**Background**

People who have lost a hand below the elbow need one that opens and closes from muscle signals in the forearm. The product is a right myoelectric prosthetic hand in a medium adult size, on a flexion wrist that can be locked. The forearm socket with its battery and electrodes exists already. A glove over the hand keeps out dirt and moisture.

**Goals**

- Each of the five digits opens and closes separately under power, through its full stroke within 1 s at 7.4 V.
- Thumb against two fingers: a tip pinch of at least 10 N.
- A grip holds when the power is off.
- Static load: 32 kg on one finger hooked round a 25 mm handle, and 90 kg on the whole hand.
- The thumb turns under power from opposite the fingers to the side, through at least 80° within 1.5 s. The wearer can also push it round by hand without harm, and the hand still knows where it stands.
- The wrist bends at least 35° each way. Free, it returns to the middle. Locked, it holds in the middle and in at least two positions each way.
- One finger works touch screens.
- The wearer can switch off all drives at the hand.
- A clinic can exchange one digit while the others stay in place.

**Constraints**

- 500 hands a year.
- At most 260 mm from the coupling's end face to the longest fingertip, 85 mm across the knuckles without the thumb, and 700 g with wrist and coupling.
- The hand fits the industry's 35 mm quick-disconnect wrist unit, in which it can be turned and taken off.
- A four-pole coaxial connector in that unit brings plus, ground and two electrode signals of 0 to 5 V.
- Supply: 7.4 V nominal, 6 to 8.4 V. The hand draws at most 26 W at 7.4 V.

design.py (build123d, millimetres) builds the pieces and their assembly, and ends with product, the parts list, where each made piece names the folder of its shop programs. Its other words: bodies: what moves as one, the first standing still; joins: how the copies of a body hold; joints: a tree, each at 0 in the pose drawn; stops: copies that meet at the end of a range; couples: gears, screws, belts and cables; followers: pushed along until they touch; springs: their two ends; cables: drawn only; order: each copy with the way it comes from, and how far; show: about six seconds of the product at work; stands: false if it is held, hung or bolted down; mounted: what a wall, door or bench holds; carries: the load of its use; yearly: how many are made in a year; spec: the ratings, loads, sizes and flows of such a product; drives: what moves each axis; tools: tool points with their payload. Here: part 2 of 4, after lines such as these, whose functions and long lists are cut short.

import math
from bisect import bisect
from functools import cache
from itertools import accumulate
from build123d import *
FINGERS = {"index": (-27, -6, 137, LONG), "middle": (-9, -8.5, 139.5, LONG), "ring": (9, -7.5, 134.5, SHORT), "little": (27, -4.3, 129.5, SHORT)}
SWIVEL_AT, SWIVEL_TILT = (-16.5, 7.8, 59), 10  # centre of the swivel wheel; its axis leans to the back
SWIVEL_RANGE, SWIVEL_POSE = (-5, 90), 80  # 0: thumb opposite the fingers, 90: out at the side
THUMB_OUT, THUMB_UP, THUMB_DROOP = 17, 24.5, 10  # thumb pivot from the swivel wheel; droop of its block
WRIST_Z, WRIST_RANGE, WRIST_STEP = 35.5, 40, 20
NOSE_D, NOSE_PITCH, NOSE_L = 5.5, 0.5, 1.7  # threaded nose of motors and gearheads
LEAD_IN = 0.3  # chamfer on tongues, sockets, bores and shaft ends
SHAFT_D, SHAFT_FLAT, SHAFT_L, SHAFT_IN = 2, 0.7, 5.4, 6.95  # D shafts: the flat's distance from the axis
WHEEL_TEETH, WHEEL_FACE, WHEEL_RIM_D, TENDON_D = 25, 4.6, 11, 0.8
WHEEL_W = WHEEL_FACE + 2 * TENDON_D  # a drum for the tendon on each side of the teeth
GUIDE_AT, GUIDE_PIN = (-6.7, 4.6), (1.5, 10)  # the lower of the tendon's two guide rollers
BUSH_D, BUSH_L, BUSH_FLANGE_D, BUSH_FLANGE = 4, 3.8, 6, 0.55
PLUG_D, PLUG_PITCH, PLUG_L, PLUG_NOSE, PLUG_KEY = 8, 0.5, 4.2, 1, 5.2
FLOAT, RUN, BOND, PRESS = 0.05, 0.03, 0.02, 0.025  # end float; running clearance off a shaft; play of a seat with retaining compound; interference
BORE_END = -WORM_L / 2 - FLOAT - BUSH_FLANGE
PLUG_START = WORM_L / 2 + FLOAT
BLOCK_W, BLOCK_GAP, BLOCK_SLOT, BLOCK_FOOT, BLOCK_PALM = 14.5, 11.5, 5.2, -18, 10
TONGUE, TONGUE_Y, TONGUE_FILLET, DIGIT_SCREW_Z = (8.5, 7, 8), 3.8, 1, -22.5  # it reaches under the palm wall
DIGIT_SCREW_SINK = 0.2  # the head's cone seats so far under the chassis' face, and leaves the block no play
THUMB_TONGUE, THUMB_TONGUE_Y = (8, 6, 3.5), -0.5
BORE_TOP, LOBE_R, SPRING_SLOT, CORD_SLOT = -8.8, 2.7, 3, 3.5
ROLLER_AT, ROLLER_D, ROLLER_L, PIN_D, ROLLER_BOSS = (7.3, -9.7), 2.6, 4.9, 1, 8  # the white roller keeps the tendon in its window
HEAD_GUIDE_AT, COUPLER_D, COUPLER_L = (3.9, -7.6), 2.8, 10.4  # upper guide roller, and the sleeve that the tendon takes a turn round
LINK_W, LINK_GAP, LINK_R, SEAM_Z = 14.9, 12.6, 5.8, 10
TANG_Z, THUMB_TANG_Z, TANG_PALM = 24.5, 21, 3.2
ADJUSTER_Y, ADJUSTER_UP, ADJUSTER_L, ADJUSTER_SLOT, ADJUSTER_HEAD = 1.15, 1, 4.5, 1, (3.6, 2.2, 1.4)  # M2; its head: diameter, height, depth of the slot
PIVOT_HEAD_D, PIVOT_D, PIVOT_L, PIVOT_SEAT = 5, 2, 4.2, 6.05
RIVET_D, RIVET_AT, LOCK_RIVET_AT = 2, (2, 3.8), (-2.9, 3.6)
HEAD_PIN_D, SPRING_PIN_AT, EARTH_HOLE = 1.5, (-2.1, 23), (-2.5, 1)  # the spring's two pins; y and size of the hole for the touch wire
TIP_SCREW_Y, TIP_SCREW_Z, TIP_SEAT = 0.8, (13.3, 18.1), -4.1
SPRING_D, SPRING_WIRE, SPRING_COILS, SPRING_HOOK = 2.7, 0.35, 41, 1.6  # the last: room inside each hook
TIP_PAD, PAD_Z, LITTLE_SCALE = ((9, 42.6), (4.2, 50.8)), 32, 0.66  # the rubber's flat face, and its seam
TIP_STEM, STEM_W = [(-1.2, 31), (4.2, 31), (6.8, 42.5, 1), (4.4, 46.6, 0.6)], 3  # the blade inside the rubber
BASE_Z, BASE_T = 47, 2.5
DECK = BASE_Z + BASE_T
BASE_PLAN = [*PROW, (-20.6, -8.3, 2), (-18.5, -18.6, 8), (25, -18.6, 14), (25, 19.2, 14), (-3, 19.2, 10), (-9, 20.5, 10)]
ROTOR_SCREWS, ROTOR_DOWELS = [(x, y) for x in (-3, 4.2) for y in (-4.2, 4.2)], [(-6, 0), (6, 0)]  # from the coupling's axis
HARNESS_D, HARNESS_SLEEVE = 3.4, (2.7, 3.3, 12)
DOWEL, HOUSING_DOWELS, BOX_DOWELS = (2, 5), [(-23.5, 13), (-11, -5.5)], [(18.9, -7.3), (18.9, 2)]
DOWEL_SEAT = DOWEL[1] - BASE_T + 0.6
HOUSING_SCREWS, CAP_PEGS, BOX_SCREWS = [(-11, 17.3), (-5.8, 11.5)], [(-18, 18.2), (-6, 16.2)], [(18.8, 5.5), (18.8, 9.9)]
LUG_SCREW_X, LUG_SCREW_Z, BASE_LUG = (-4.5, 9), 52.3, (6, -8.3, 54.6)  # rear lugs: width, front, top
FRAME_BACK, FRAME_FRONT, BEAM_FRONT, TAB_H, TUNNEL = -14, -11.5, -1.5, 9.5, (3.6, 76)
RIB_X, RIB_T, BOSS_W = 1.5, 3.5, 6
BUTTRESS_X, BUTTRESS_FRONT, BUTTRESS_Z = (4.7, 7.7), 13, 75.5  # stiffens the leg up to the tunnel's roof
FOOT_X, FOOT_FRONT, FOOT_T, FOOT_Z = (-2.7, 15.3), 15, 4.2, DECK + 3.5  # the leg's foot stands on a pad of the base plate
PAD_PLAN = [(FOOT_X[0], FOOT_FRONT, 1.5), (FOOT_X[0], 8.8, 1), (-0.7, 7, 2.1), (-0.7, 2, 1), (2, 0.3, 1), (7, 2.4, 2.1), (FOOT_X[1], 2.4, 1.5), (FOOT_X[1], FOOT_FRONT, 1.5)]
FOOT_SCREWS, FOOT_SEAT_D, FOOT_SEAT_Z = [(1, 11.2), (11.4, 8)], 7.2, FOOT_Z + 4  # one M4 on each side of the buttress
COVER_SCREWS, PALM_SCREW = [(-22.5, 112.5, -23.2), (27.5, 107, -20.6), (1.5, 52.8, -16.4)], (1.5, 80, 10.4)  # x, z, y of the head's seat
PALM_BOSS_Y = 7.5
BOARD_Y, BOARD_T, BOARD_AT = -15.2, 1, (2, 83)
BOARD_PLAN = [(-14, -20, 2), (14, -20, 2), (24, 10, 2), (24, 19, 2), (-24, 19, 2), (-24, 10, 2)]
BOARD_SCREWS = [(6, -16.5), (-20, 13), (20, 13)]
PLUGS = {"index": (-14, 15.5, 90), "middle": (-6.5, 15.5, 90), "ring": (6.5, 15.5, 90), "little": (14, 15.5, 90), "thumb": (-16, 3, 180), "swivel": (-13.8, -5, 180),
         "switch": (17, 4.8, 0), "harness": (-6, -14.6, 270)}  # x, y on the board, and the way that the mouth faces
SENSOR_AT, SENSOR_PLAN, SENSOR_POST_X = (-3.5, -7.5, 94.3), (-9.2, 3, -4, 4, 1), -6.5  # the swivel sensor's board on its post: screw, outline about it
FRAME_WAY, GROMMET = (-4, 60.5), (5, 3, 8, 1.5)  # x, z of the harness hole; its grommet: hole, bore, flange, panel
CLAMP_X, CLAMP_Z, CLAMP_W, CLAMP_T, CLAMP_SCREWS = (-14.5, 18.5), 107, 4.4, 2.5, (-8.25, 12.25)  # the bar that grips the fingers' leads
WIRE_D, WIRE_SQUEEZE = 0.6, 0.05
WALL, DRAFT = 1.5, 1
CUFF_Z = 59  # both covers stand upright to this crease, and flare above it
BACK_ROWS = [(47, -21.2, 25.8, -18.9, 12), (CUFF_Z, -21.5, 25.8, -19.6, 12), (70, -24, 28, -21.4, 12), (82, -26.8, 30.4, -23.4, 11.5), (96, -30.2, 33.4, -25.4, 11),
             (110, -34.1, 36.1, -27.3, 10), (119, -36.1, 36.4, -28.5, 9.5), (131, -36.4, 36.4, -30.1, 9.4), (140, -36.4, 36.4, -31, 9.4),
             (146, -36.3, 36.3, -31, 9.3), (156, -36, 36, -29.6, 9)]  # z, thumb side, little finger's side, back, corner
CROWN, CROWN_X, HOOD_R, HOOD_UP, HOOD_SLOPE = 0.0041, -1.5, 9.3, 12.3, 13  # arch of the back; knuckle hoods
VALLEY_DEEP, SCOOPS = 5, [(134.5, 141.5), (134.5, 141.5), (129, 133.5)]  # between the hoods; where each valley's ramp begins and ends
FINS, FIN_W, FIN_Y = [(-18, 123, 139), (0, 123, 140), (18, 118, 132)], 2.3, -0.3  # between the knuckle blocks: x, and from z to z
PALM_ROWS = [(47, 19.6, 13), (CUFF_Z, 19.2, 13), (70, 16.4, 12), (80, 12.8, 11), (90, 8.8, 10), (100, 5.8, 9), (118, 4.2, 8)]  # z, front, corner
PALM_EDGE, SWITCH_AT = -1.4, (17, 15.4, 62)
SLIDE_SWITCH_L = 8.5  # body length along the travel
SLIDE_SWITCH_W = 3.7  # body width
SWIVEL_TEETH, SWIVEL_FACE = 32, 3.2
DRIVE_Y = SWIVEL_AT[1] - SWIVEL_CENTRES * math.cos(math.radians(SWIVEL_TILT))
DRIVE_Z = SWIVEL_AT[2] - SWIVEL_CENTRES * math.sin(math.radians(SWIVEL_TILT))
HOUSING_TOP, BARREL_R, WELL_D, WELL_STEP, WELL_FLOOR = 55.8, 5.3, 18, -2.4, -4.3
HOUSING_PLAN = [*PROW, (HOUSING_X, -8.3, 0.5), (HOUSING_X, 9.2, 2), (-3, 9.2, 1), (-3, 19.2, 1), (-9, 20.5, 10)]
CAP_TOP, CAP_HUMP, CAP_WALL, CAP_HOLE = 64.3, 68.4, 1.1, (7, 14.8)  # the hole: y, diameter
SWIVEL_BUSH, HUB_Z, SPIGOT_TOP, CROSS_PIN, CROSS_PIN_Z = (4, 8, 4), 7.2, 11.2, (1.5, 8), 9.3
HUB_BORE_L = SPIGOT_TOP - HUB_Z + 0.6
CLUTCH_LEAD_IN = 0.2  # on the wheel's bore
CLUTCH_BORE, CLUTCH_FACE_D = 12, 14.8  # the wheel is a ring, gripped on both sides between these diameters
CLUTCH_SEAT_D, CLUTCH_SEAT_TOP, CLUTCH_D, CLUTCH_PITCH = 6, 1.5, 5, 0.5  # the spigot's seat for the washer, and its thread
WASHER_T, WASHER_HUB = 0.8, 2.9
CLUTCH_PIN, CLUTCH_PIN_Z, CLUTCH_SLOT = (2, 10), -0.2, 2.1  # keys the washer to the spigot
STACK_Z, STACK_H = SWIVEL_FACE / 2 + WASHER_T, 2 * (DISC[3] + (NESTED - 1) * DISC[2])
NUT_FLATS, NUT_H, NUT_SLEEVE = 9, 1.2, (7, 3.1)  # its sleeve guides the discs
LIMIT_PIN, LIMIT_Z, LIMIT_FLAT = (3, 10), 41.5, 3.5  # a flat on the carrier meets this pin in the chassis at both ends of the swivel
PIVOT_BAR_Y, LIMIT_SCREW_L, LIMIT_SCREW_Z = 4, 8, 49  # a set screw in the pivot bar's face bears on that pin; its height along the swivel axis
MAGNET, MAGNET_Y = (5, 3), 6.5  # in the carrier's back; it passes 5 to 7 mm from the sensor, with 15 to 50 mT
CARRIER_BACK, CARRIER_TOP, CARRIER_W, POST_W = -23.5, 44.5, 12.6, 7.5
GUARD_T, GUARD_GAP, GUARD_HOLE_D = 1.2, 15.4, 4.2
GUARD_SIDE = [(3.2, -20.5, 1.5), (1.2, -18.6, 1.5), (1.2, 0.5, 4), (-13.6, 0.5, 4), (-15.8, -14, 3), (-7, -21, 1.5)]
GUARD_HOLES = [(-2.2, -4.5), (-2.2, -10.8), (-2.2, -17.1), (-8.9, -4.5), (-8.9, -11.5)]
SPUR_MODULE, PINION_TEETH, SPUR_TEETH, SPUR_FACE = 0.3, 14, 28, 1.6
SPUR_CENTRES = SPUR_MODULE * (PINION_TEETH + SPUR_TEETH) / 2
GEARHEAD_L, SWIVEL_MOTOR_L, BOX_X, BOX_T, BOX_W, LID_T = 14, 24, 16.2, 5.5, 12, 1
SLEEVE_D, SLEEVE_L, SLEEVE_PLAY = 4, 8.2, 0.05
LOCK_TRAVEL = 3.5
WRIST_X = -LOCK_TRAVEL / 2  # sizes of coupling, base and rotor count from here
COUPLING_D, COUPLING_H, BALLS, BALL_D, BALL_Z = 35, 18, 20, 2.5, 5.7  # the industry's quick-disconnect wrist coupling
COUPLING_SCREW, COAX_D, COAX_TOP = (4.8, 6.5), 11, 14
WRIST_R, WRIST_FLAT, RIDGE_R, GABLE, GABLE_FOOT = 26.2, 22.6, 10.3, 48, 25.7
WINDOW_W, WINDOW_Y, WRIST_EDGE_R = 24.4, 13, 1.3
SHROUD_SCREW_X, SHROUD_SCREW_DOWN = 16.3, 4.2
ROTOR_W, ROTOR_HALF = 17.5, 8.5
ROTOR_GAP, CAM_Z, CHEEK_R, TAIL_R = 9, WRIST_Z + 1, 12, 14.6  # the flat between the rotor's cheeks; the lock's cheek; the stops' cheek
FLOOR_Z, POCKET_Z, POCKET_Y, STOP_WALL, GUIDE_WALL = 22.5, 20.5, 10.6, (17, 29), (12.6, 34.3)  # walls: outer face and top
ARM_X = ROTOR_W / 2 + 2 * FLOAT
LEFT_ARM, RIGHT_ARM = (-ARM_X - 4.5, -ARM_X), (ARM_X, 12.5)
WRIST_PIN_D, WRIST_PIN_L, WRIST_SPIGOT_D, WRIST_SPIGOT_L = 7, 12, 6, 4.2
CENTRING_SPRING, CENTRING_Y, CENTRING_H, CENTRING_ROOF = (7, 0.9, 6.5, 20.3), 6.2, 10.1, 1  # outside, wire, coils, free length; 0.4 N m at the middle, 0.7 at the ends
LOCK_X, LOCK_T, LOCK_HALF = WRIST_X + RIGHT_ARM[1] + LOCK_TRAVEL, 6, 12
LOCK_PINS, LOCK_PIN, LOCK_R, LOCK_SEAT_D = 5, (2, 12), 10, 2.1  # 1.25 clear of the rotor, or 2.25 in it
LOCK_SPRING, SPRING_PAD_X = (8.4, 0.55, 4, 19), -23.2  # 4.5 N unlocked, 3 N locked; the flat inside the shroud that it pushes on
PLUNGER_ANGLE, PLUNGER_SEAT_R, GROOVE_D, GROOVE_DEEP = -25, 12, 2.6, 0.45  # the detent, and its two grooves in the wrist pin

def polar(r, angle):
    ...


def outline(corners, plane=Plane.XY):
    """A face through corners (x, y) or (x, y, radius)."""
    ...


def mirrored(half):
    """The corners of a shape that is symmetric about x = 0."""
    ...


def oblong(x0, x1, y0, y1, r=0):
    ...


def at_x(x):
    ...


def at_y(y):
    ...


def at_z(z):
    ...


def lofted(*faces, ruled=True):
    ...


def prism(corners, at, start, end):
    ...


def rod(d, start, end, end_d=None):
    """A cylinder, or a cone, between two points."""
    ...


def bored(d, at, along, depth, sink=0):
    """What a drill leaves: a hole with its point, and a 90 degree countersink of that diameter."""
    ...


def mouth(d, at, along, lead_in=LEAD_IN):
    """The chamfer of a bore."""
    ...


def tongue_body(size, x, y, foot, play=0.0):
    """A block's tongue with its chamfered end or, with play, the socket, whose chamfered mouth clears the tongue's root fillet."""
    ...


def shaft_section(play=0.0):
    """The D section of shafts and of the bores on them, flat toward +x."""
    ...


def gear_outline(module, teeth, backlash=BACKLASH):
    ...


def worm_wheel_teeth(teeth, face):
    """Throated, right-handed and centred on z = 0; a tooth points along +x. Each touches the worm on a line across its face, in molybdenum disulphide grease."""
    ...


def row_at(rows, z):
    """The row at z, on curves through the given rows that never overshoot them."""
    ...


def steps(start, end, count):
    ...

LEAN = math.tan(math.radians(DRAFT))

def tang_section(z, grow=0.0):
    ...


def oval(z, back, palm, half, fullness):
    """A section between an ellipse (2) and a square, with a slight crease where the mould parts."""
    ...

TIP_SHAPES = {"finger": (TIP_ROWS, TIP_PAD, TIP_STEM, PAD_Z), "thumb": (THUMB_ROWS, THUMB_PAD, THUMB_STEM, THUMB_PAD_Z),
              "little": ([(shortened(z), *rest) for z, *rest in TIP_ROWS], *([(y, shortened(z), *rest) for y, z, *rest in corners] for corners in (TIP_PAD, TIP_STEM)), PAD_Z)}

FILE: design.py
@cache
def tip_outside(kind):
    """A tip, shell and rubber together, with its flat face and the seats of its two screws."""
    rows, ((y0, z0), (y1, z1)), _, _ = TIP_SHAPES[kind]
    beyond = lambda x, sink: outline([(2 * y0 - y1 - sink, 2 * z0 - z1 - sink), (y1 - sink, z1 - sink, 0.8), (y1 - 3 - sink, z1 - 2 - sink), (y1 - 3, z1 + 8), (20, z1 + 8), (20, 2 * z0 - z1)], at_x(x))
    with BuildPart() as tip:
        add(Solid.make_loft([oval(*row_at(rows, z)) for z in steps(rows[0][0], rows[-1][0], 24)]))
        loft([beyond(-7, 0.15), beyond(0, 0), beyond(7, 0.15)], ruled=True, mode=Mode.SUBTRACT)
        add([rod(4.2, (TIP_SEAT, TIP_SCREW_Y, z), (-7, TIP_SCREW_Y, z), 4.3) for z in TIP_SCREW_Z], mode=Mode.SUBTRACT)
    return tip.part


def pad_room(kind):
    """All that lies beyond the seam, but for the stem; the rubber keys into the stem's hole."""
    _, _, stem, seam = TIP_SHAPES[kind]
    key = ((stem[0][0] + stem[1][0] + stem[2][0] + stem[3][0]) / 4, (seam + stem[2][1]) / 2 + 0.8)
    return prism(oblong(-9, 9, -9, 15), at_z, seam, 60) - (prism(stem, at_x, -STEM_W / 2, STEM_W / 2) - rod(1.6, (-3, *key), (3, *key)))


def tip_core(kind):
    """The pocket for the link's tang; in a finger, with room for the spring's sway, the tendon, its adjuster and its knot."""
    tang = lofted(tang_section(SEAM_Z - 1, 0.03), tang_section((THUMB_TANG_Z if kind == "thumb" else TANG_Z) + 0.3, 0.03))
    sway = lambda z, back: outline(oblong(-SPRING_SLOT / 2, SPRING_SLOT / 2, back, 0, 1.3), at_z(z))
    room = lambda z, half, back, palm: outline(oblong(-half, half, back, palm, 0.6), at_z(z))
    front = TANG_PALM + TENDON_D
    return [tang] if kind == "thumb" else [tang, lofted(sway(SEAM_Z - 1, -4.9), sway(TANG_Z, -3.6)), lofted(room(SEAM_Z - 1, 1.4, 0, front + 0.25), room(PAD_Z - 2.5, 1.2, 0, front + 0.05)),
                                           lofted(room(TANG_Z, 2.6, -2.9, 2.95), room(PAD_Z - 2, 2.5, -2.7, 2.9))]


def tip_screw_holes():
    return [rod(2.1, (-2.5, TIP_SCREW_Y, z), (-7, TIP_SCREW_Y, z)) for z in TIP_SCREW_Z]


def fingertip(kind):
    with BuildPart() as tip:
        add(tip_outside(kind))
        add([pad_room(kind), *tip_core(kind), *tip_screw_holes()], mode=Mode.SUBTRACT)
    return tip.part


def tip_pad(kind):
    with BuildPart() as pad:
        add(tip_outside(kind))
        add(pad_room(kind), mode=Mode.INTERSECT)
    return pad.part


def make_fingertip():
    return fingertip("finger")


def make_little_fingertip():
    return fingertip("little")


def make_thumb_tip():
    return fingertip("thumb")


def make_finger_pad():
    return tip_pad("finger")


def make_little_pad():
    return tip_pad("little")


def make_thumb_pad():
    return tip_pad("thumb")


def make_tendon_adjuster():
    """The tendon's knotted ends lie in its slot and keep it from turning; backed out by half a turn, it bends the tip 2 degrees."""
    across, high, deep = ADJUSTER_HEAD
    with BuildPart() as adjuster:
        revolve(outline([(0, -ADJUSTER_L), (0.75, -ADJUSTER_L), (1, 0.25 - ADJUSTER_L), (1, 0), (across / 2, 0), (across / 2, high), (0, high)], Plane.XZ), Axis.Z)
        with Locations((0, 0, high)):
            Box(ADJUSTER_SLOT, 2 * across, 2 * deep, mode=Mode.SUBTRACT)
    return adjuster.part


def make_pivot_pin():
    """Its knurled shank is pressed into the tube's head; the link turns on its head."""
    head, shank, high = (PIVOT_HEAD_D - 0.08) / 2, (PIVOT_D + 0.02) / 2, LINK_W / 2 - PIVOT_SEAT
    with BuildPart() as pin:
        revolve(outline([(0, -PIVOT_L), (shank - 0.25, -PIVOT_L), (shank, 0.5 - PIVOT_L), (shank, 0), (head, 0), (head, high - 0.2), (head - 0.2, high), (0, high)], Plane.XZ), Axis.Z)
    return pin.part


def make_tendon_roller():
    with BuildPart() as roller:
        Cylinder(ROLLER_D / 2, ROLLER_L)
        Cylinder(PIN_D / 2 + 0.1, ROLLER_L, mode=Mode.SUBTRACT)
    return roller.part


def guide_roller(length):
    with BuildPart() as roller:
        Cylinder(ROLLER_D / 2, length)
        Cylinder(GUIDE_PIN[0] / 2 + 0.1, length, mode=Mode.SUBTRACT)
    return roller.part


def make_guide_roller():
    return guide_roller(ROLLER_L)


def make_knuckle_roller():
    return guide_roller(WHEEL_W)


def make_tendon_sleeve():
    """Hardened; it carries the tendon's pull out to the ends of the joint's rivet, and is the stop of the straight finger."""
    with BuildPart() as sleeve:
        Cylinder(COUPLER_D / 2, COUPLER_L)
        Cylinder(RIVET_D / 2 + 0.05, COUPLER_L, mode=Mode.SUBTRACT)
    return sleeve.part


def coil(outside, wire, length):
    with BuildPart() as spring:
        with BuildSketch():
            Circle(outside / 2)
            Circle(outside / 2 - wire, mode=Mode.SUBTRACT)
        extrude(amount=length)
    return spring.part


SPRING_L = math.dist(LOCK_RIVET_AT, SPRING_PIN_AT) + (HEAD_PIN_D + PIN_D) / 2  # inside the hooks, which bear on the far sides of the pins


def make_return_spring():
    """0.29 N a mm, wound with 0.7 N of initial tension: 1.5 N straight, three times what the tip's weight asks, and 3.5 N shut. The hooks bend with 490 to 1140 MPa, 45% of the wire's strength."""
    return coil(SPRING_D, SPRING_WIRE, SPRING_L)


# ---------------------------------------------------------------- palm and thumb swivel
SWIVEL = Pos(*SWIVEL_AT) * Rot(SWIVEL_TILT, 0, 0)
UP, DOWN, TO_PALM, TO_BACK = (0, 0, 1), (0, 0, -1), (0, 1, 0), (0, -1, 0)
LEFT, RIGHT = (-1, 0, 0), (1, 0, 0)
on_wrist = lambda places: [(WRIST_X + x, y) for x, y in places]
ROTOR_SEATS = [(*at, z) for at, z in zip(on_wrist(ROTOR_SCREWS), (DECK, DECK, DECK, FOOT_Z - 0.1))]  # the last lies in the pad, under the chassis' foot
PLATE_DOWELS = on_wrist(ROTOR_DOWELS) + HOUSING_DOWELS + BOX_DOWELS
LIMIT_AT = polar((LIMIT_FLAT + LIMIT_PIN[0] / 2) / math.cos(math.radians(SWIVEL_RANGE[1] - SWIVEL_RANGE[0]) / 2), sum(SWIVEL_RANGE) / 2 - 90)
LIMIT_SCREW_AT = tuple((SWIVEL * Pos(LIMIT_AT[0], LIMIT_AT[1] + LIMIT_PIN[0] / 2, LIMIT_SCREW_Z)).position + (0, 0, 0.75))  # its tip


def make_base_plate():
    wide, front, top = BASE_LUG
    with BuildPart() as plate:
        extrude(outline(BASE_PLAN, at_z(BASE_Z)), BASE_T)
        for x in LUG_SCREW_X:
            extrude(outline(oblong(x - wide / 2, x + wide / 2, FRAME_FRONT, front, 0.5), at_z(DECK)), top - DECK)
        extrude(outline(PAD_PLAN, at_z(DECK)), FOOT_Z - DECK)
        add([bored(3.2, at, DOWN, 7, sink=6.7) for at in ROTOR_SEATS] + [bored(4, (*at, FOOT_Z), DOWN, 8) for at in FOOT_SCREWS], mode=Mode.SUBTRACT)
        add([bored(2.7, (*at, BASE_Z), UP, 4, sink=5.6) for at in HOUSING_SCREWS], mode=Mode.SUBTRACT)
        add([bored(d, (*at, DECK), DOWN, 4) for d, places in ((2, BOX_SCREWS), (DOWEL[0] + BOND, PLATE_DOWELS), (HARNESS_D, [(WRIST_X, 0)])) for at in places], mode=Mode.SUBTRACT)
        add([bored(2.5, (x, FRAME_FRONT, LUG_SCREW_Z), TO_PALM, 5) for x in LUG_SCREW_X], mode=Mode.SUBTRACT)
    return plate.part

def make_chassis():
    """Back frame, knuckle beam with four sockets, two ribs and a foot."""
    tops = [z + BLOCK_FOOT for _, _, z, _ in FINGERS.values()]
    frame = [(-9, DECK), (15, DECK), (17, 72, 8), (29.5, 98, 3), (32.4, 102), (34.2, 108.5), (34.2, tops[3]), (17.4, tops[3], 2.6), (16.2, tops[2]), (-0.6, tops[2], 2.6), (-1.8, tops[1]), (-16.2, tops[1]),
             (-17.9, tops[0], 2.6), (-34.2, tops[0]), (-32, 109.5), (-29, 105), (-23, 97, 5), (-11, 72, 8)]
    beam = [(-36, 125), (-36, 105), (-17, 105, 2.1), (-15, 103), (RIB_X - RIB_T / 2, 103, 2.1), (RIB_X - RIB_T / 2, DECK), (RIB_X + RIB_T / 2, DECK), (RIB_X + RIB_T / 2, 102, 2.1), (21, 99, 2.1), (15, 80), (18, 79),
            (24, 98, 2.1), (36, 98), (36, 125)]
    (left, right), sole = BUTTRESS_X, FOOT_Z + FOOT_T
    foot = [(FOOT_X[0], FOOT_Z), (FOOT_X[1], FOOT_Z), (FOOT_X[1], sole), (right, sole, 1.55), (right, BUTTRESS_Z), (left, BUTTRESS_Z), (left, sole, 1.55), (FOOT_X[0], sole)]
    leg = [(RIB_X - BOSS_W / 2, FOOT_Z), (right, FOOT_Z), (right, PALM_SCREW[1], 2), (RIB_X - BOSS_W / 2, PALM_SCREW[1])]
    post = oblong(SENSOR_POST_X, RIB_X, SENSOR_AT[2] + SENSOR_PLAN[2], SENSOR_AT[2] + SENSOR_PLAN[3], 1)
    with BuildPart() as chassis:
        add(prism(frame, at_y, FRAME_BACK, BEAM_FRONT) & prism(beam, at_y, FRAME_FRONT, BEAM_FRONT))
        add(prism(frame, at_y, FRAME_BACK, FRAME_FRONT))
        for window in ([(-14.5, 101, 2.1), (SENSOR_POST_X, 101, 2.1), (SENSOR_POST_X, 79.5, 2.1)], [(6, 97.5, 2.1), (17, 95.5, 2.1), (13, 81.5, 2.1), (6, 81.5, 2.1)]):
            add(prism(window, at_y, -20, FRAME_FRONT), mode=Mode.SUBTRACT)
        for (x, y, _, _), top in zip(FINGERS.values(), tops):
            tab = oblong(x - BLOCK_W / 2 + 0.05, x + BLOCK_W / 2 - 0.05, top - TAB_H, top)
            add(prism([(*c[:2], 2.5 * (c[1] < top)) for c in tab], at_y, -4, y + BLOCK_PALM) & prism(frame, at_y, -4, 8))
        add([prism([(-28.5, 105), (-9, 105), (-9, 110), (-19.8, 110, 1.55), (-19.8, 113), (-28.5, 113)], at_y, BEAM_FRONT, PIVOT_BAR_Y), prism(oblong(-22, -9, 105, 115), at_y, BEAM_FRONT, 1.5)])  # bar for the thumb's upper pivot
        add([prism(leg, at_y, FRAME_FRONT, PALM_BOSS_Y), prism(foot, at_y, TUNNEL[0], BUTTRESS_FRONT), prism(oblong(*FOOT_X, FOOT_Z, sole), at_y, BUTTRESS_FRONT, FOOT_FRONT)])
        add(rod(BOSS_W, (PALM_SCREW[0], FRAME_FRONT, PALM_SCREW[1]), (PALM_SCREW[0], PALM_BOSS_Y, PALM_SCREW[1])))
        add(prism(post, at_y, FRAME_FRONT, SENSOR_AT[1]))
        add(prism(oblong(-20, 20, FRAME_FRONT, TUNNEL[0]), at_z, DECK, TUNNEL[1]), mode=Mode.SUBTRACT)  # tunnel for the swivel drive
        for (x, y, z, _), top in zip(FINGERS.values(), tops):
            add(tongue_body(TONGUE, x, y + TONGUE_Y, top, RUN), mode=Mode.SUBTRACT)
            add(bored(3.05, (x, y + BLOCK_PALM, z + DIGIT_SCREW_Z), TO_BACK, BLOCK_PALM - TONGUE_Y, sink=HEADS["ISO14581"][3][0] + 2 * DIGIT_SCREW_SINK), mode=Mode.SUBTRACT)
        add([rod(4.5, (x, FRAME_BACK, z), (x, BOARD_Y, z)) for x, z in BOARD_HOLES] + [prism(CLAMP_PLAN, at_y, FRAME_BACK, BOARD_Y)])
        add([bored(2, (x, BOARD_Y, z), TO_PALM, 5) for x, z in BOARD_HOLES + CLAMP_HOLES], mode=Mode.SUBTRACT)
        add([bored(2.5, (x, FRAME_BACK, z), TO_PALM, 7.2) for x, z, _ in COVER_SCREWS], mode=Mode.SUBTRACT)
        add([bored(2.7, (x, FRAME_BACK, LUG_SCREW_Z), TO_PALM, 3, sink=5.6) for x in LUG_SCREW_X], mode=Mode.SUBTRACT)
        add([rod(d, (*at, low), (*at, BUTTRESS_Z)) for at in FOOT_SCREWS for d, low in ((4.3, FOOT_Z), (FOOT_SEAT_D, FOOT_SEAT_Z))] + [bored(2, SENSOR_AT, TO_BACK, 5)], mode=Mode.SUBTRACT)
        for d, floor in ((GROMMET[0], FRAME_FRONT), (GROMMET[2] + 0.5, FRAME_FRONT - GROMMET[3])):
            add(rod(d, (FRAME_WAY[0], FRAME_BACK, FRAME_WAY[1]), (FRAME_WAY[0], floor, FRAME_WAY[1])), mode=Mode.SUBTRACT)
        add([bored(2.5, (PALM_SCREW[0], PALM_BOSS_Y, PALM_SCREW[1]), TO_BACK, 7), bored(2, (LIMIT_SCREW_AT[0], PIVOT_BAR_Y, LIMIT_SCREW_AT[2]), TO_BACK, LIMIT_SCREW_L + 2.2)], mode=Mode.SUBTRACT)
        add([SWIVEL * rod(4, (0, 0, CARRIER_TOP), (0, 0, 70)), SWIVEL * bored(LIMIT_PIN[0] - PRESS, (*LIMIT_AT, CARRIER_TOP), UP, LIMIT_Z + LIMIT_PIN[1] + 0.6 - CARRIER_TOP)], mode=Mode.SUBTRACT)
    return chassis.part


BOARD_HOLES = [(BOARD_AT[0] + x, BOARD_AT[1] + y) for x, y in BOARD_SCREWS]
CLAMP_PLAN, CLAMP_HOLES = oblong(*CLAMP_X, CLAMP_Z - CLAMP_W / 2, CLAMP_Z + CLAMP_W / 2, 1), [(x, CLAMP_Z) for x in CLAMP_SCREWS]


def make_lead_clamp():
    """Grips each finger's pair of leads on the chassis, so that the knuckle's loop pulls on no plug."""
    with BuildPart() as clamp:
        add(prism(CLAMP_PLAN, at_y, BOARD_Y, BOARD_Y - CLAMP_T))
        for name in FINGERS:
            x = BOARD_AT[0] + PLUGS[name][0]
            add(prism(oblong(x - 1, x + 1, CLAMP_Z - CLAMP_W, CLAMP_Z + CLAMP_W), at_y, BOARD_Y, BOARD_Y - WIRE_D + WIRE_SQUEEZE), mode=Mode.SUBTRACT)
        add([bored(2.2, (x, BOARD_Y, z), TO_BACK, CLAMP_T) for x, z in CLAMP_HOLES], mode=Mode.SUBTRACT)
    return clamp.part


drive_point = lambda along: (SWIVEL_AT[0] - along, DRIVE_Y, DRIVE_Z)


def barrel(grow=0.0):
    r = BARREL_R + grow
    return [(DRIVE_Y - r, DECK), (DRIVE_Y + r, DECK), (DRIVE_Y + r, DRIVE_Z + r, r), (DRIVE_Y - r, DRIVE_Z + r, r)]


def swivel_well():
    """Room for the wheel and the spigot's flange, and the seat of the bush."""
    return [rod(WELL_D, (0, 0, WELL_STEP), (0, 0, 10)), rod(CLUTCH_FACE_D + 0.6, (0, 0, WELL_FLOOR), (0, 0, 0)), rod(SWIVEL_BUSH[1], (0, 0, -14), (0, 0, 0)),
            mouth(SWIVEL_BUSH[1], (0, 0, WELL_FLOOR), DOWN)]


def dowel_seats(places):
    """In the underside of what stands on the base plate."""
    return [bored(DOWEL[0] + BOND, (*at, DECK), UP, DOWEL_SEAT, sink=DOWEL[0] + 2 * LEAD_IN) for at in places]


def make_swivel_housing():
    with BuildPart() as housing:
        extrude(outline(HOUSING_PLAN, at_z(DECK)), HOUSING_TOP - DECK)
        add(prism(barrel(), at_x, -30, 0) & prism(HOUSING_PLAN, at_z, DECK, 70))
        add([SWIVEL * room for room in swivel_well()], mode=Mode.SUBTRACT)
        add([rod(d, drive_point(start), drive_point(14)) for d, start in ((PLUG_D, PLUG_START - 0.5), (PLUG_D - PLUG_PITCH, BORE_END), (BUSH_D, -10))], mode=Mode.SUBTRACT)
        add([bored(2.5, (*at, DECK), UP, 8) for at in HOUSING_SCREWS] + [bored(1.5, (*at, HOUSING_TOP), DOWN, 3) for at in CAP_PEGS] + dowel_seats(HOUSING_DOWELS), mode=Mode.SUBTRACT)
    return housing.part


def cap_body(wall=0.0):
    """A dome over the swivel wheel, and a hump that rises behind it."""
    def dome(z, inset):
        i = inset + wall
        return outline([(-27.7 + i, 20.4 - i, 12.4 - i), (-27.7 + i, 3, 12), (-25.9 + i, -4.2 + i, 0.5), (-3.1 - wall - inset / 3, -4.2 + i, 0.5), (-3.1 - wall - inset / 3, 19.8 - i, 3)], at_z(z))

    def hump(z, inset, front):
        i = inset + wall
        return outline([(-27.1 + i + (1 - front) / 4, front - wall, 0.5), (-24.9 + i, -8.2 + wall + inset / 3, 0.5), (-13 - i, -8.2 + wall + inset / 3, 0.5), (-13 - i, front - wall, 0.5)], at_z(z))

    top, crest = CAP_TOP - wall, CAP_HUMP - wall
    return lofted(dome(HOUSING_TOP - wall, 0), dome(top - 3, 0.2), dome(top - 1.2, 0.8), dome(top, 2)) + lofted(hump(HOUSING_TOP - wall, 0, 0), hump(crest - 4, 0.3, -0.6), hump(crest - 1.3, 0.9, -2), hump(crest, 1.9, -3.4))


def cap_trims():
    """The cap straddles the worm's barrel, and is open toward the drive."""
    arch = [(DRIVE_Y + 5.6, DECK), (DRIVE_Y + 5.4, DRIVE_Z + 5.4, 5.3), (-12, DRIVE_Z + 5.4), (-12, DECK)]
    return [prism(arch, at_x, -31, 0), lofted(outline(oblong(-8.3, 0, -8, 8.8), at_z(DECK)), outline(oblong(-8, 0, -8, 8.5), at_z(66)))]


def cap_hole():
    y, d = CAP_HOLE
    return rod(d, (SWIVEL_AT[0], y, CAP_TOP - 2.2), (SWIVEL_AT[0], y, CAP_TOP + 1), d + 0.2)


def cap_posts():
    return [rod(2.2, (*at, HOUSING_TOP), (*at, CAP_TOP), 2.5) for at in CAP_PEGS]


def cap_pegs():
    return [rod(1.3, (*at, HOUSING_TOP - 2.5), (*at, HOUSING_TOP)) for at in CAP_PEGS]


def make_swivel_cap():
    with BuildPart() as cap:
        add(cap_body())
        add([cap_body(CAP_WALL).cut(*cap_posts()), *cap_trims(), cap_hole()], mode=Mode.SUBTRACT)
        add(cap_pegs())
    return cap.part


def make_swivel_wheel():
    with BuildPart() as wheel:
        add(worm_wheel_teeth(SWIVEL_TEETH, SWIVEL_FACE))
        Cylinder(CLUTCH_BORE / 2, SWIVEL_FACE, mode=Mode.SUBTRACT)
        add(mouth(CLUTCH_BORE, (0, 0, SWIVEL_FACE / 2), DOWN, CLUTCH_LEAD_IN), mode=Mode.SUBTRACT)
    return wheel.part


def spigot_blank():
    journal, seat, thread, flange, low = (SWIVEL_BUSH[0] - RUN) / 2, (CLUTCH_SEAT_D - RUN) / 2, CLUTCH_D / 2, CLUTCH_FACE_D / 2, WELL_FLOOR - SWIVEL_BUSH[2]
    return Solid.revolve(outline([(0, low), (journal - LEAD_IN, low), (journal, low + LEAD_IN), (journal, WELL_FLOOR + FLOAT), (3.8, WELL_FLOOR + FLOAT), (flange, WELL_FLOOR + 0.25),
                                  (flange, -SWIVEL_FACE / 2), (seat, -SWIVEL_FACE / 2), (seat, CLUTCH_SEAT_TOP - LEAD_IN), (seat - LEAD_IN, CLUTCH_SEAT_TOP), (thread, CLUTCH_SEAT_TOP),
                                  (thread, HUB_Z - LEAD_IN), (thread - LEAD_IN, HUB_Z), (journal, HUB_Z), (journal, SPIGOT_TOP - LEAD_IN), (journal - LEAD_IN, SPIGOT_TOP), (0, SPIGOT_TOP)],
                                 Plane.XZ), 360, Axis.Z)


def make_swivel_spigot():
    """The discs press the wheel between its flange and the keyed washer with 1590 N, on a mean radius of 6.7. In the worm's grease (friction 0.06 to 0.1) it slips
    at 1.3 to 2.1 N m, when the thumb is pushed round by hand, and at 1.16 or more once the faces have bedded in by 0.05; the cross pin bears no more."""
    with BuildPart() as spigot:
        add(spigot_blank())
        add([rod(CROSS_PIN[0], (-3, 0, CROSS_PIN_Z), (3, 0, CROSS_PIN_Z)), rod(CLUTCH_PIN[0] + BOND, (0, -4, CLUTCH_PIN_Z), (0, 4, CLUTCH_PIN_Z))], mode=Mode.SUBTRACT)
    return spigot.part


def clutch_washer_blank():
    bore, hub, rim, face = CLUTCH_SEAT_D / 2, (CLUTCH_BORE - RUN) / 2, CLUTCH_FACE_D / 2, SWIVEL_FACE / 2
    low = face - WASHER_HUB
    return Solid.revolve(outline([(bore, low), (hub - LEAD_IN, low), (hub, low + LEAD_IN), (hub, face), (rim, face), (rim, STACK_Z), (bore, STACK_Z)], Plane.XZ), 360, Axis.Z)


def make_clutch_washer():
    """The clutch's upper face. Its hub centres the wheel, and its slot straddles the spigot's pin, so that both faces carry torque."""
    with BuildPart() as washer:
        add(clutch_washer_blank())
        extrude(outline(oblong(-CLUTCH_SLOT / 2, CLUTCH_SLOT / 2, -8, 8), at_z(CLUTCH_PIN_Z + CLUTCH_SLOT / 2 + 0.2)), -SWIVEL_FACE, mode=Mode.SUBTRACT)
    return washer.part


def make_clutch_nut():
    """Drawn down until the clutch slips at its torque, with thread lock."""
    across, long = NUT_SLEEVE
    with BuildPart() as nut:
        with BuildSketch():
            RegularPolygon(NUT_FLATS / 2, 6, major_radius=False)
        extrude(amount=NUT_H)
        revolve(outline([(0, 0), (0, -long), (across / 2 - 0.2, -long), (across / 2, 0.2 - long), (across / 2, 0)], Plane.XZ), Axis.Z)
        Cylinder(CLUTCH_D / 2, 3 * long, mode=Mode.SUBTRACT)
    return nut.part


THUMB_SEAT = Pos(0, THUMB_OUT, THUMB_UP) * Rot(0, 0, 180) * Rot(90 + THUMB_DROOP, 0, 0)  # the thumb's block on the carrier


def make_thumb_carrier():
    """Cranked round the thumb's knuckle; z is the swivel axis, y points out along the thumb."""
    seat = lambda y, z, r=0: (*tuple((THUMB_SEAT * Pos(0, y, z)).position)[1:], r)
    side = [(-POST_W / 2, HUB_Z), (3.5, HUB_Z), (3.5, 11.4), seat(-8, BLOCK_FOOT, 2), seat(12.6, BLOCK_FOOT, 1.55), (4.2, 41), (4.2, CARRIER_TOP, 1), (-LIMIT_FLAT, CARRIER_TOP, 0.5),
            (-LIMIT_FLAT, LIMIT_Z - 1, 3.1), seat(10, CARRIER_BACK), seat(-7, CARRIER_BACK), (-POST_W / 2, 13, 3)]
    front = mirrored([(POST_W / 2, -25), (POST_W / 2, -6), (CARRIER_W / 2, -6), (CARRIER_W / 2, 22)])
    with BuildPart() as carrier:
        extrude(outline(side, Plane.YZ), BLOCK_W / 2, both=True)
        add(THUMB_SEAT * prism(front, at_z, -30, 0), mode=Mode.INTERSECT)
        add([THUMB_SEAT * room for room in (tongue_body(THUMB_TONGUE, 0, THUMB_TONGUE_Y, BLOCK_FOOT, RUN), rod(3.2, (0, THUMB_TONGUE_Y, -30), (0, THUMB_TONGUE_Y, BLOCK_FOOT)),
                                            rod(MAGNET[0] + 0.1, (0, MAGNET_Y, CARRIER_BACK), (0, MAGNET_Y, CARRIER_BACK + MAGNET[1])))], mode=Mode.SUBTRACT)
        add([bored(4, (0, 0, HUB_Z), UP, HUB_BORE_L, sink=4.4), bored(2.55, (0, 0, CARRIER_TOP), DOWN, 4, sink=2.55 + 2 * LEAD_IN), rod(CROSS_PIN[0], (-5, 0, CROSS_PIN_Z), (5, 0, CROSS_PIN_Z))],
            mode=Mode.SUBTRACT)
    return carrier.part


def make_thumb_guard():
    """The five-hole bracket: a U of sheet round the carrier's back, in the thumb block's frame."""
    inner, outer, web = GUARD_GAP / 2, GUARD_GAP / 2 + GUARD_T, CARRIER_BACK - GUARD_T
    channel = [(-outer, 2), (-outer, web, 2 * GUARD_T), (outer, web, 2 * GUARD_T), (outer, 2), (inner, 2), (inner, CARRIER_BACK, GUARD_T), (-inner, CARRIER_BACK, GUARD_T), (-inner, 2)]
    with BuildPart() as guard:
        extrude(outline(channel, Plane.XZ), 20, both=True)
        extrude(outline([(GUARD_SIDE[0][0], web), *GUARD_SIDE, (GUARD_SIDE[-1][0], web)], Plane.YZ), 10, both=True, mode=Mode.INTERSECT)
        add([rod(GUARD_HOLE_D, (-10, *at), (10, *at)) for at in GUARD_HOLES], mode=Mode.SUBTRACT)
        add(rod(3.2, (0, THUMB_TONGUE_Y, -30), (0, THUMB_TONGUE_Y, BLOCK_FOOT)), mode=Mode.SUBTRACT)
    return guard.part


def make_drive_sleeve():
    """Floats on the shafts of the swivel's gearhead and worm, and takes up what their dowels leave out of line."""
    with BuildPart() as sleeve:
        Cylinder(SLEEVE_D / 2, SLEEVE_L)
        extrude(shaft_section(SLEEVE_PLAY), SLEEVE_L, both=True, mode=Mode.SUBTRACT)
    return sleeve.part


def spur_gear(teeth):
    with BuildPart() as gear:
        extrude(gear_outline(SPUR_MODULE, teeth, 0.04), SPUR_FACE, dir=UP)
        extrude(shaft_section(0.015), 2 * SPUR_FACE, both=True, mode=Mode.SUBTRACT)
    return gear.part


def make_transfer_pinion():
    return spur_gear(PINION_TEETH)


def make_transfer_wheel():
    return spur_gear(SPUR_TEETH)


IDLER_END_D = 1.3
GEAR_X = (BOX_X + NOSE_L + 0.2, BOX_X + NOSE_L + 0.3 + SPUR_FACE)  # the two stages of the transfer box
BOX_TOP = DRIVE_Z + 2 * SPUR_CENTRES + 7.6
LID_SCREWS = [(DRIVE_Y + way * 3.6, BOX_TOP - 2.2) for way in (-1, 1)]
LID_PINS, LID_PIN_L = [(DRIVE_Y, DECK + 1.35), (DRIVE_Y, BOX_TOP - 2.2)], 4  # they keep the idler's two bearings in line


def make_idler_shaft():
    """Carries the transfer box's middle wheel and pinion."""
    r, end = SHAFT_D / 2, (IDLER_END_D - RUN) / 2
    with BuildPart() as shaft:
        revolve(outline([(0, 0), (end, 0), (end, NOSE_L + FLOAT), (r, NOSE_L + FLOAT), (r, BOX_T - FLOAT), (end, BOX_T - FLOAT), (end, BOX_T + LID_T), (0, BOX_T + LID_T)], Plane.XZ), Axis.Z)
        extrude(outline(oblong(SHAFT_FLAT, 2, -2, 2)), BOX_T, mode=Mode.SUBTRACT)
    return shaft.part


def box_face(foot):
    y0, y1 = DRIVE_Y - BOX_W / 2, DRIVE_Y + BOX_W / 2
    return [(y0, DECK), *([(11.6, DECK), (11.6, DECK + 2.5), (y1, DECK + 2.5)] if foot else [(y1, DECK)]), (y1, BOX_TOP, 1.5), (y0, BOX_TOP, 1.5)]


def make_transfer_box():
    """Carries the swivel motor over its gearhead."""
    with BuildPart() as box:
        extrude(outline(box_face(foot=True), at_x(BOX_X)), BOX_T)
        extrude(outline(oblong(DRIVE_Y - 4.9, DRIVE_Y + 4.9, DRIVE_Z - 4.9, DRIVE_Z + 2 * SPUR_CENTRES + 3.2, 4.1), at_x(BOX_X + NOSE_L)), BOX_T, mode=Mode.SUBTRACT)
        add([rod(d, (0, DRIVE_Y, DRIVE_Z + k * SPUR_CENTRES), (30, DRIVE_Y, DRIVE_Z + k * SPUR_CENTRES)) for k, d in enumerate((NOSE_D, IDLER_END_D, NOSE_D))], mode=Mode.SUBTRACT)
        add([rod(1.6, (0, *at), (30, *at)) for at in LID_SCREWS] + [bored(2.2, (*at, DECK), UP, 3) for at in BOX_SCREWS] + dowel_seats(BOX_DOWELS), mode=Mode.SUBTRACT)
        add([rod(PIN_D, (0, *at), (30, *at)) for at in LID_PINS], mode=Mode.SUBTRACT)
    return box.part


def make_transfer_lid():
    with BuildPart() as lid:
        extrude(outline(box_face(foot=False), at_x(BOX_X + BOX_T)), LID_T)
        add([rod(d, (0, *at), (30, *at)) for d, places in ((1.8, LID_SCREWS), (PIN_D, LID_PINS)) for at in places], mode=Mode.SUBTRACT)
        add(rod(IDLER_END_D, (0, DRIVE_Y, DRIVE_Z + SPUR_CENTRES), (30, DRIVE_Y, DRIVE_Z + SPUR_CENTRES)), mode=Mode.SUBTRACT)
    return lid.part


def make_sensor_board():
    with BuildPart() as board:
        extrude(outline(oblong(*SENSOR_PLAN)), BOARD_T)
        Cylinder(1.1, 3 * BOARD_T, mode=Mode.SUBTRACT)
    return board.part


def make_control_board():
    with BuildPart() as board:
        extrude(outline(BOARD_PLAN), BOARD_T)
        with Locations(*BOARD_SCREWS):
            Cylinder(1.1, 3 * BOARD_T, mode=Mode.SUBTRACT)
    return board.part


# ---------------------------------------------------------------- covers
BACK_HEIGHTS = [BACK_ROWS[0][0], *range(CUFF_Z, 160, 4)]


def cover_row(rows, z):
    return row_at(rows[:2] if z < CUFF_Z else rows[1:], z)


def cuffed(sections):
    """A straight cuff between the first two sections, and a smooth body from there on."""
    return Solid.make_loft(sections[:2], ruled=True) + Solid.make_loft(sections[1:])


def hoods(z, wall):
    """At height z: the middles of the four hoods, and the y of the back's arch at any x."""
    _, left, right, back, corner = cover_row(BACK_ROWS, z)
    return steps(left + corner, right - corner, 3), lambda x: back + wall + CROWN * (x - CROWN_X) ** 2


def back_section(z, wall):
    """Across the back cover at height z: up one side, over the arch, down the other side."""
    (centres, arch), r = hoods(z, wall), cover_row(BACK_ROWS, z)[4] - wall

    def side(way, centre):
        bend = [(centre + way * r * math.sin(a), arch(centre + way * 2 * math.sin(a)) + r * (1 - math.cos(a))) for a in map(math.radians, (22, 44, 66, 84))]
        x, y = bend[-1]
        return bend + [(x + way * (0.06 + 1.4 * LEAN * (8 + wall - y) * f), y + (8 + wall - y) * f) for f in (0.2, 0.6, 1)]

    points = [Vector(x, y, z) for x, y in side(-1, centres[0])[::-1] + [(x, arch(x)) for x in steps(centres[0], centres[3], 12)] + side(1, centres[3])]
    spacing = [7, 7, 3.5, 2.8, 3.4, 3.4, 3.4] + 12 * [3.6] + [3.4, 3.4, 3.4, 2.8, 3.5, 7, 7]
    return Wire([Edge.make_spline(points, parameters=[0, *accumulate(spacing)]), Edge.make_line(points[-1], points[0])])


def valley(k, wall):
    """The room between two hoods: their round flanks, a narrow floor, and the scoop that it runs out in."""
    (start, end), r, crest = SCOOPS[k], HOOD_R - wall, 0.2

    def flanks(z):
        centres, arch = hoods(z, wall)
        at = lambda x, drop: Vector(x, arch(x) + drop - crest, z)
        left, right = ([at(centres[j] + way * math.sqrt(drop * (2 * r - drop)), drop) for drop in (0.03, 1.5, VALLEY_DEEP)] for j, way in ((k, 1), (k + 1, -1)))
        lid = [right[0], right[0] - (0, 3, 0), left[0] - (0, 3, 0), left[0]]
        return Wire([Edge.make_three_point_arc(*left), Edge.make_line(left[2], right[2]), Edge.make_three_point_arc(*right[::-1]), *map(Edge.make_line, lid, lid[1:])])

    def ramp(x):
        y, low, high = hoods(start, wall)[1](x) - 0.3, start - wall / 5, end - 0.8 * wall
        return outline([(y - 6, low - 2), (y - 0.3, low - 2), (y + 0.9, (low + high) / 2 + 1, 0.6 * (end - start) - wall / 2), (y + VALLEY_DEEP + 1, high + 1), (y + 9, 165), (y - 6, 165)], at_x(x))

    centres = hoods(start, wall)[0]
    return Solid.make_loft([flanks(z) for z in BACK_HEIGHTS if z > start - 8]) & lofted(ramp(centres[k] - 1), ramp(centres[k + 1] + 1))


@cache
def back_body(wall=0.0):
    body = cuffed([back_section(z, wall) for z in BACK_HEIGHTS[:-1]])
    for k in range(len(SCOOPS)):
        body -= valley(k, wall)
    return body


def back_trims():
    """What is cut from the back cover's body: over each hood, under the wrist rim, and before its two side rims."""
    lean, cuts = math.tan(math.radians(HOOD_SLOPE)), [prism([(-35, DECK), (12, DECK + 0.45), (12, 40), (-35, 40)], at_x, -45, 45)]
    for (_, y, z, _), (x0, x1) in zip(FINGERS.values(), ((-45, -17.8), (-18.5, 0.5), (-0.2, 18.5), (17.8, 45))):
        cuts.append(lofted(*[outline(oblong(x0, x1, z + HOOD_UP - lean * (depth - y + 21), 165), at_y(depth)) for depth in (-36, 12)]))
    thumb_rim = [(-8.6, 40), (-8.6, 95, 3), (-0.5, 100.5, 2), (-0.5, 109, 1), (-5, 109.5, 1), (-5, 146, 7), (-20, 149.5), (-20, 165), (12, 165), (12, 40)]
    far_rim = [(0, 40), (0, 102, 1), (-4, 104, 1), (-4, 138.5, 7), (-19, 142), (-19, 165), (12, 165), (12, 40)]
    return cuts + [prism(thumb_rim, at_x, -45, -19.4), prism(far_rim, at_x, 19.4, 45)]


def back_fittings():
    """Screw bosses, and the fins between the knuckles."""
    parts = []
    for x, z, seat in COVER_SCREWS:
        parts += [rod(8.8, (x, seat - 7, z), (x, seat + 1.2, z), 8.4), rod(5.7, (x, seat, z), (x, FRAME_BACK, z), 5.4)]
    for x, z0, z1 in FINS:
        parts.append(lofted(*[outline(oblong(x - FIN_W / 2 - grow, x + FIN_W / 2 + grow, z0 - grow, z1 + grow), at_y(y)) for y, grow in ((-33, 0.32), (FIN_Y, 0))]))
    return parts


def back_openings():
    holes = [rod(d, (x, y0, z), (x, y1, z), end) for x, z, seat in COVER_SCREWS for d, end, y0, y1 in ((6.2, 6.5, seat, seat - 8), (2.7, 2.9, FRAME_BACK + 0.01, seat - 0.5))]
    x, z, seat = COVER_SCREWS[2]
    return holes + [lofted(outline(oblong(x - 2.4, x + 2.4, 46, z), at_y(seat)), outline(oblong(x - 2.6, x + 2.6, 46, z), at_y(-25)))]


def make_back_cover():
    with BuildPart() as cover:
        add(back_body())
        add(back_body(WALL).cut(*back_fittings()), mode=Mode.SUBTRACT)
        for cut in back_trims() + back_openings():
            add(cut, mode=Mode.SUBTRACT)
    return cover.part


@cache
def palm_body(wall=0.0):
    def section(z):
        (_, front, corner), right = cover_row(PALM_ROWS, z), cover_row(BACK_ROWS, z)[2]
        front, side = front - wall * 1.05, right + 0.15 - wall * 1.05
        x, start = right - corner, -8 - wall
        bend = Edge.make_bezier((x, front, z), (x + 0.6 * (side - x), front, z), (side, 0.6 * front, z), (side + 0.1, -1 - wall, z))
        ends = [(side + 0.1, -1 - wall, z), (start, -1 - wall, z), (start, front, z), (x, front, z)]
        return Wire([bend, *(Edge.make_line(a, b) for a, b in zip(ends, ends[1:]))])
    return cuffed([section(z) for z in (PALM_ROWS[0][0], *steps(CUFF_Z, PALM_ROWS[-1][0], 12))])


def palm_trim():
    """Its outline runs round the ring and little fingers' sockets."""
    ring, little = (FINGERS[name][2] + BLOCK_FOOT - TAB_H - 0.25 for name in ("ring", "little"))
    def edge(y, grow):
        x, z = PALM_SCREW[:2]
        left = PALM_EDGE + grow
        return outline([(left, DECK + grow), (45, DECK + grow), (45, little - grow), (19.5 - grow, little - grow), (19.5 - grow, 110 - grow), (16.5 + grow, 110 - grow), (16.5 + grow, ring - grow),
                        (1.5 - grow, ring - grow), (1.5 - grow, 115 - grow), (left, 115 - grow), (left, z + 9), (left - 1.3, z + 2), (left - 1.3, z - 2), (left, z - 9)], at_y(y))
    return lofted(edge(0, 0), edge(22, 0.3))


def palm_fittings():
    (x, z, seat), (sx, sy, sz) = PALM_SCREW, SWITCH_AT
    return [rod(7.4, (x, PALM_BOSS_Y, z), (x, 15, z), 7.7), lofted(outline(oblong(sx - 5.4, sx + 5.4, sz - 3.1, sz + 3.1), at_y(sy - 2.8)), outline(oblong(sx - 5.6, sx + 5.6, sz - 3.3, sz + 3.3), at_y(20)))]


def switch_frame():
    x, y, z = SWITCH_AT
    return lofted(outline(oblong(x - 5.6, x + 5.6, z - 3.6, z + 3.6, 0.8), at_y(y - 2.6)), outline(oblong(x - 5.3, x + 5.3, z - 3.4, z + 3.4, 0.8), at_y(y + 1.2)))

def switch_pocket():
    (x, y, z), long, wide = SWITCH_AT, SLIDE_SWITCH_L, SLIDE_SWITCH_W
    return prism(oblong(x - long / 2 - 0.1, x + long / 2 + 0.1, z - wide / 2 - 0.1, z + wide / 2 + 0.1), at_y, y - 2.9, y)


def palm_openings():
    (x, z, seat), (sx, sy, sz) = PALM_SCREW, SWITCH_AT
    recess = lofted(outline(oblong(sx - 4.6, sx + 8, sz - 2.6, sz + 2.6, 0.6), at_y(sy + 1.1)), outline(oblong(sx - 4.8, sx + 8, sz - 2.8, sz + 2.8, 0.6), at_y(22)))
    return [rod(5.2, (x, seat, z), (x, 17, z), 5.4), rod(2.7, (x, PALM_BOSS_Y - 0.01, z), (x, seat + 1, z)), recess, prism(oblong(sx - 2.5, sx + 2.5, sz - 1.25, sz + 1.25), at_y, sy - 0.01, sy + 2)]


def make_palm_cover():
    with BuildPart() as cover:
        add([palm_body(), switch_frame()])
        add([palm_body(WALL).cut(*palm_fittings()), switch_pocket()], mode=Mode.SUBTRACT)
        add(palm_trim(), mode=Mode.INTERSECT)
        add(palm_openings(), mode=Mode.SUBTRACT)
    return cover.part


# ---------------------------------------------------------------- wrist
def gable(ridge, half, low):
    """The wrist seen along its pin: a ridge about the pin, two slopes, and upright sides."""
    rise = math.tan(math.radians(GABLE))
    peak = WRIST_Z + ridge / math.cos(math.radians(GABLE))
    return [(-half, low), (half, low), (half, peak - half * rise), (0, peak, ridge), (-half, peak - half * rise)]


def shroud_screw(way):
    """Where a shroud screw's head lies on the slope, z pointing out."""
    return Pos(SHROUD_SCREW_X, 0, WRIST_Z) * Rot(-way * GABLE, 0, 0) * Pos(0, way * SHROUD_SCREW_DOWN, RIDGE_R)


pad_x = lambda z: SPRING_PAD_X + LEAN * (z - WRIST_Z)


@cache
def wrist_body(wall=0.0):
    low = COUPLING_H - bool(wall)
    flats = [(20.9, low), (20.4, 47)] if wall else [(WRIST_FLAT - 0.4, low), (WRIST_FLAT, GABLE_FOOT), (WRIST_FLAT - 0.5, 47)]
    with BuildPart() as body:
        add(rod(48.8, (0, 0, low), (0, 0, 47), 47.2) if wall else rod(2 * WRIST_R + 0.8, (0, 0, 10), (0, 0, 47), 2 * WRIST_R - 1.2))
        extrude(outline(gable(RIDGE_R - wall, 30, 5), Plane.YZ), 30, both=True, mode=Mode.INTERSECT)
        if not wall:
            fillet([e for e in body.edges() if e.geom_type != GeomType.LINE and e.center().Z > COUPLING_H], WRIST_EDGE_R)
            add(rod(2 * WRIST_R - 1.4, (0, 0, low), (0, 0, 47), 2 * WRIST_R + 3.9), mode=Mode.INTERSECT)
        extrude(outline(mirrored(flats), Plane.YZ), 30, both=True, mode=Mode.INTERSECT)
        if wall:
            extrude(outline([(-30, 10), (pad_x(10), 10), (pad_x(50), 50), (-30, 50)], Plane.XZ), 20, both=True, mode=Mode.SUBTRACT)
    return body.part


def wrist_window():
    return lofted(*[outline(oblong(-WINDOW_W / 2 - grow, WINDOW_W / 2 + grow, -WINDOW_Y - grow, WINDOW_Y + grow, 0.8), at_z(z)) for z, grow in ((34.1, -0.06), (48, 0.2))])


def make_wrist_shroud():
    """Pushed toward the thumb it locks the wrist, pushed back it frees it."""
    with BuildPart() as shroud:
        add(wrist_body())
        add([wrist_body(WALL), wrist_window()], mode=Mode.SUBTRACT)
        add([shroud_screw(way) * bored(2.2, (0, 0, 0), DOWN, 2, sink=4.5) for way in (-1, 1)], mode=Mode.SUBTRACT)
    return shroud.part


COUPLING_SCREWS = [(u * COUPLING_SCREW[0], v * COUPLING_SCREW[1]) for u in (-1, 1) for v in (-1, 1)]


def lock_ring(count):
    """Places (y, z) one wrist step apart, under the pin."""
    return [(y, WRIST_Z + z) for y, z in (polar(LOCK_R, WRIST_STEP * (k - (count - 1) / 2) - 90) for k in range(count))]


LOCK_PINS_AT, LOCK_SEATS = lock_ring(LOCK_PINS), lock_ring(LOCK_PINS + 2 * WRIST_RANGE // WRIST_STEP)


def make_wrist_base():
    """Its left end stops the unlocked shroud. Two walls guide the centring slide, and stop the rotor's tail."""
    ridge, gap = RIDGE_R - WALL - 0.2, ROTOR_GAP / 2
    with BuildPart() as base:
        with BuildSketch(at_z(COUPLING_H)):
            with Locations((WRIST_X, 0)):
                Circle(24.1)
            with Locations((-WRIST_X, 0)):
                Circle(24.1, mode=Mode.INTERSECT)
            add(outline(oblong(pad_x(FLOOR_Z) - WRIST_X, 30, -20.6, 20.6)), mode=Mode.INTERSECT)
        extrude(amount=FLOOR_Z - COUPLING_H)
        for x0, (y, top) in ((LEFT_ARM[0], STOP_WALL), (-gap, GUIDE_WALL)):
            add(prism(oblong(x0, gap - 0.2, -y, y, 0.9), at_z, FLOOR_Z, top))
        for (x0, x1), half in ((LEFT_ARM, POCKET_Y - 4.2), (RIGHT_ARM, LOCK_HALF - 0.5)):
            extrude(outline(gable(ridge, half, FLOOR_Z), at_x(x0)), x1 - x0)
        pocket = [(ARM_X, POCKET_Y, 2.05), (-ARM_X - 2.1, POCKET_Y, 2.05), (-ARM_X - 2.1, POCKET_Y - 4.2, 2.05), (-ARM_X, POCKET_Y - 4.2)]
        add(prism(pocket + [(x, -y, *r) for x, y, *r in pocket[::-1]], at_z, POCKET_Z, BASE_Z), mode=Mode.SUBTRACT)
        add([bored(WRIST_PIN_D, (x, 0, WRIST_Z), along, 6, sink=WRIST_PIN_D + 2 * LEAD_IN) for x, along in ((LEFT_ARM[0], RIGHT), (RIGHT_ARM[1], LEFT))], mode=Mode.SUBTRACT)
        add([bored(LOCK_PIN[0] + 0.05, (RIGHT_ARM[1], *at), LEFT, 4, sink=LOCK_PIN[0] + 2 * LEAD_IN) for at in LOCK_PINS_AT], mode=Mode.SUBTRACT)
        add([bored(3.2, (*at, POCKET_Z), DOWN, 4, sink=6.9) for at in COUPLING_SCREWS] + [bored(HARNESS_D, (0, 0, POCKET_Z), DOWN, 4)], mode=Mode.SUBTRACT)
    return base.part


def make_wrist_rotor():
    """The right cheek has the lock's seats, the left one the two stop faces; the flat between them works the centring slide."""
    half, gap, stop = ROTOR_W / 2, ROTOR_GAP / 2, math.radians(WRIST_RANGE)
    flank = lambda y: (y, WRIST_Z - (POCKET_Y - y * math.cos(stop)) / math.sin(stop))
    ledge = mirrored([(15, 20), (15, WRIST_Z + 0.3), (ROTOR_HALF, WRIST_Z + 0.3, 2.05), (ROTOR_HALF, BASE_Z)])
    with BuildPart() as rotor:
        add(prism(oblong(-ROTOR_HALF, ROTOR_HALF, CAM_Z, BASE_Z), at_x, -half, half))
        for x0, x1, corners, r in ((-half, -gap, mirrored([flank(0), flank(ROTOR_HALF), (ROTOR_HALF, BASE_Z)]), TAIL_R), (gap, half, ledge, CHEEK_R)):
            add(prism(corners, at_x, x0, x1) & rod(2 * r, (x0, 0, WRIST_Z), (x1, 0, WRIST_Z)))
        add([rod(WRIST_SPIGOT_D, (-half, 0, WRIST_Z), (half, 0, WRIST_Z)), *[mouth(WRIST_SPIGOT_D, (way * half, 0, WRIST_Z), (-way, 0, 0)) for way in (-1, 1)]], mode=Mode.SUBTRACT)
        add([bored(LOCK_SEAT_D, (half, *at), LEFT, 3.1, sink=LOCK_SEAT_D + 2 * LEAD_IN) for at in LOCK_SEATS], mode=Mode.SUBTRACT)
        add([bored(3, (*at, BASE_Z), DOWN, 7.6) for at in ROTOR_SCREWS] + [bored(HARNESS_D, (0, 0, BASE_Z), DOWN, 11)], mode=Mode.SUBTRACT)
        add([bored(DOWEL[0] + 0.05, (*at, BASE_Z), DOWN, DOWEL_SEAT, sink=DOWEL[0] + 2 * LEAD_IN) for at in ROTOR_DOWELS], mode=Mode.SUBTRACT)
    return rotor.part


PLUNGER_X = LOCK_X + LOCK_T / 2
GROOVES = [PLUNGER_X - WRIST_X - ROTOR_W / 2 - slid for slid in (0, LOCK_TRAVEL)]


def make_wrist_pin():
    """One is pressed into each cheek, so that the harness can cross the axis between them; the right one guides the lock plate."""
    r, spigot = (WRIST_PIN_D - RUN) / 2, (WRIST_SPIGOT_D + 0.02) / 2
    with BuildPart() as pin:
        revolve(outline([(0, -WRIST_SPIGOT_L), (spigot - LEAD_IN, -WRIST_SPIGOT_L), (spigot, LEAD_IN - WRIST_SPIGOT_L), (spigot, 0), (r, 0), (r, WRIST_PIN_L - LEAD_IN),
                         (r - LEAD_IN, WRIST_PIN_L), (0, WRIST_PIN_L)], Plane.XZ), Axis.Z)
        with Locations(*[(0, 0, z) for z in GROOVES]):
            Torus(r - GROOVE_DEEP + GROOVE_D / 2, GROOVE_D / 2, mode=Mode.SUBTRACT)
    return pin.part


def make_centring_slide():
    """Two springs press it on the rotor's flat; whichever way the hand is bent, one edge of that flat pushes it down."""
    with BuildPart() as slide:
        with BuildSketch(at_z(CAM_Z)):
            RectangleRounded(ROTOR_GAP - 0.2, 2 * (POCKET_Y - FLOAT), 1)
            RectangleRounded(6, 3.6, 1.55, mode=Mode.SUBTRACT)  # for the harness
        extrude(amount=-CENTRING_H)
        add([rod(CENTRING_SPRING[0] + 0.2, (0, y, POCKET_Z), (0, y, CAM_Z - CENTRING_ROOF)) for y in (-CENTRING_Y, CENTRING_Y)], mode=Mode.SUBTRACT)
    return slide.part


CENTRING_SPRING_L = CAM_Z - CENTRING_ROOF - POCKET_Z


def make_centring_spring():
    return coil(*CENTRING_SPRING[:2], CENTRING_SPRING_L)
